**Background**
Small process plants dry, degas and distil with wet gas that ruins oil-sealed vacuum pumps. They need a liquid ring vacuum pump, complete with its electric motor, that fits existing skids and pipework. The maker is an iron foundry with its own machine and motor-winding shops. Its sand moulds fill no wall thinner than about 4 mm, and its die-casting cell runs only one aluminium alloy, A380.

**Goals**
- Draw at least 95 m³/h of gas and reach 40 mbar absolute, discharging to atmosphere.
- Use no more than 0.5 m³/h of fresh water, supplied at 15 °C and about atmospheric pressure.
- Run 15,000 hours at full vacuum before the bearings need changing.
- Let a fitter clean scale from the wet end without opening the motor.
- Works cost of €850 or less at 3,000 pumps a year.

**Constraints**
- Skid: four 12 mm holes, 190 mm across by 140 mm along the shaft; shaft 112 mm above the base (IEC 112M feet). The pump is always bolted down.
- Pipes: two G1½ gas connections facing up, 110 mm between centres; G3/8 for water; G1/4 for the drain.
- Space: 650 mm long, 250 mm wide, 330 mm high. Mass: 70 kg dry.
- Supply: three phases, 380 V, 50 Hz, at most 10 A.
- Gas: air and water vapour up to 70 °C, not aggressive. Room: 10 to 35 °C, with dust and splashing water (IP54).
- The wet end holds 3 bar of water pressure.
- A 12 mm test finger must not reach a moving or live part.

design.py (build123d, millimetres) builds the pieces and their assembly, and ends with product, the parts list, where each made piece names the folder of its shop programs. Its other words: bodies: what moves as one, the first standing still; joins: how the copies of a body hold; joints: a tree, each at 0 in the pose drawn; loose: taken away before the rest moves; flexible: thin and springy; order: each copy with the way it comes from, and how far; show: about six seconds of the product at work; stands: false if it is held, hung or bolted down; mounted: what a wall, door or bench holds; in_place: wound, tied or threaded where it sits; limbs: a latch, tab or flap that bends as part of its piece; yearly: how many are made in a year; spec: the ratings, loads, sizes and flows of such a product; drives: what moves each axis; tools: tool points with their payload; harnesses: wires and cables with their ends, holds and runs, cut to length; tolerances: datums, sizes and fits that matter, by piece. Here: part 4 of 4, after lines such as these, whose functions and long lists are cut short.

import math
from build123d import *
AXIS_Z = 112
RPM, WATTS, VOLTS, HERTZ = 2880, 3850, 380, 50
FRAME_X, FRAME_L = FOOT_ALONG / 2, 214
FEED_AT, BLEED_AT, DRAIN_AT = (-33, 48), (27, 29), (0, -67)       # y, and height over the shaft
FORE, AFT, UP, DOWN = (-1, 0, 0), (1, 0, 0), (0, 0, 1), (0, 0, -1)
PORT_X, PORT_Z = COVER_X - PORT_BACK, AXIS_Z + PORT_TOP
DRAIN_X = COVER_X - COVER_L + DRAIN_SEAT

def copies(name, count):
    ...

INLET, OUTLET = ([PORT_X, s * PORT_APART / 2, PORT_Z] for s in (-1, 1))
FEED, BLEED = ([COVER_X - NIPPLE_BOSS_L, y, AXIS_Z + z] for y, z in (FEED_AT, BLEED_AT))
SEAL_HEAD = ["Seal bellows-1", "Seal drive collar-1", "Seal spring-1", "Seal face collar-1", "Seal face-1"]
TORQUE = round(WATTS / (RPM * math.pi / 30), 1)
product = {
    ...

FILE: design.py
    "spec": {
        "size": [579, 226, 291],
        "grams": 61000,
        "volts": VOLTS, "watts": WATTS, "rpm": RPM, "ip": 54, "mbar": 33, "bar": 4, "range_c": [5, 80],
        "vacuum": ["Cover-1", "Casing-1", "Port plate-1"],
        "wetted": ["Cover-1", "Casing-1", "Port plate-1", "Impeller-1", "Shaft-1", *SEAL_HEAD, "Seal seat-1", "Seal cup-1", "Valve flap-1", "Valve backstop-1",
                   "Cavitation tube-1", "Tube O-ring-1", "Casing gasket-1", "Plate gasket-1", "Drain plug-1", "Drain sealing washer-1",
                   *[f"Impeller {part}-1" for part in ("shim", "key", "washer", "lock washer", "bolt")],
                   *copies("Casing plug", 4), *copies("Plate screw", 2), *copies("Valve screw", 2)],
        "meets": ["water", "air"],
        "mates": [["Cover-1", "G1 1/2", INLET, UP], ["Cover-1", "G1 1/2", OUTLET, UP], ["Cover-1", "G3/8", FEED, FORE], ["Cover-1", "G3/8", BLEED, FORE],
                  ["Cover-1", "G1/4", [DRAIN_X, DRAIN_AT[0], AXIS_Z + DRAIN_AT[1]], FORE],
                  ["Motor frame-1", "IEC 112M feet", [FRAME_X, 0, 0], DOWN]],   # holes and shaft height only: there is no free shaft end
        "loads": [{"joint": "shaft", "newton_metres": TORQUE}, {"in": "Casing-1", "bar": 4}, {"in": "Cover-1", "bar": 4},
                  # At full vacuum the gas pushes the impeller toward the inlet window, and toward the port plate
                  {"on": "Impeller-1", "newtons": 750, "way": [0, -0.7, 0.7]}, {"on": "Impeller-1", "newtons": 600, "way": FORE}],
        # Each bore is the least that the narrowest place needs: the outlet slit with the flap shut, and the orifices of feed and bleed
        "flows": [
            {"of": "air", "bar": 1, "in": [*INLET[:2], PORT_Z - 18], "out": [*OUTLET[:2], PORT_Z - 18], "bore": 7},
            {"of": "water", "bar": 1, "in": [FEED[0] + 5, *FEED[1:]], "out": [*OUTLET[:2], PORT_Z - 18], "bore": 3},
            {"of": "air", "bar": 1, "in": [BLEED[0] + 5, *BLEED[1:]], "out": [*OUTLET[:2], PORT_Z - 18], "bore": 2}],
    },
}
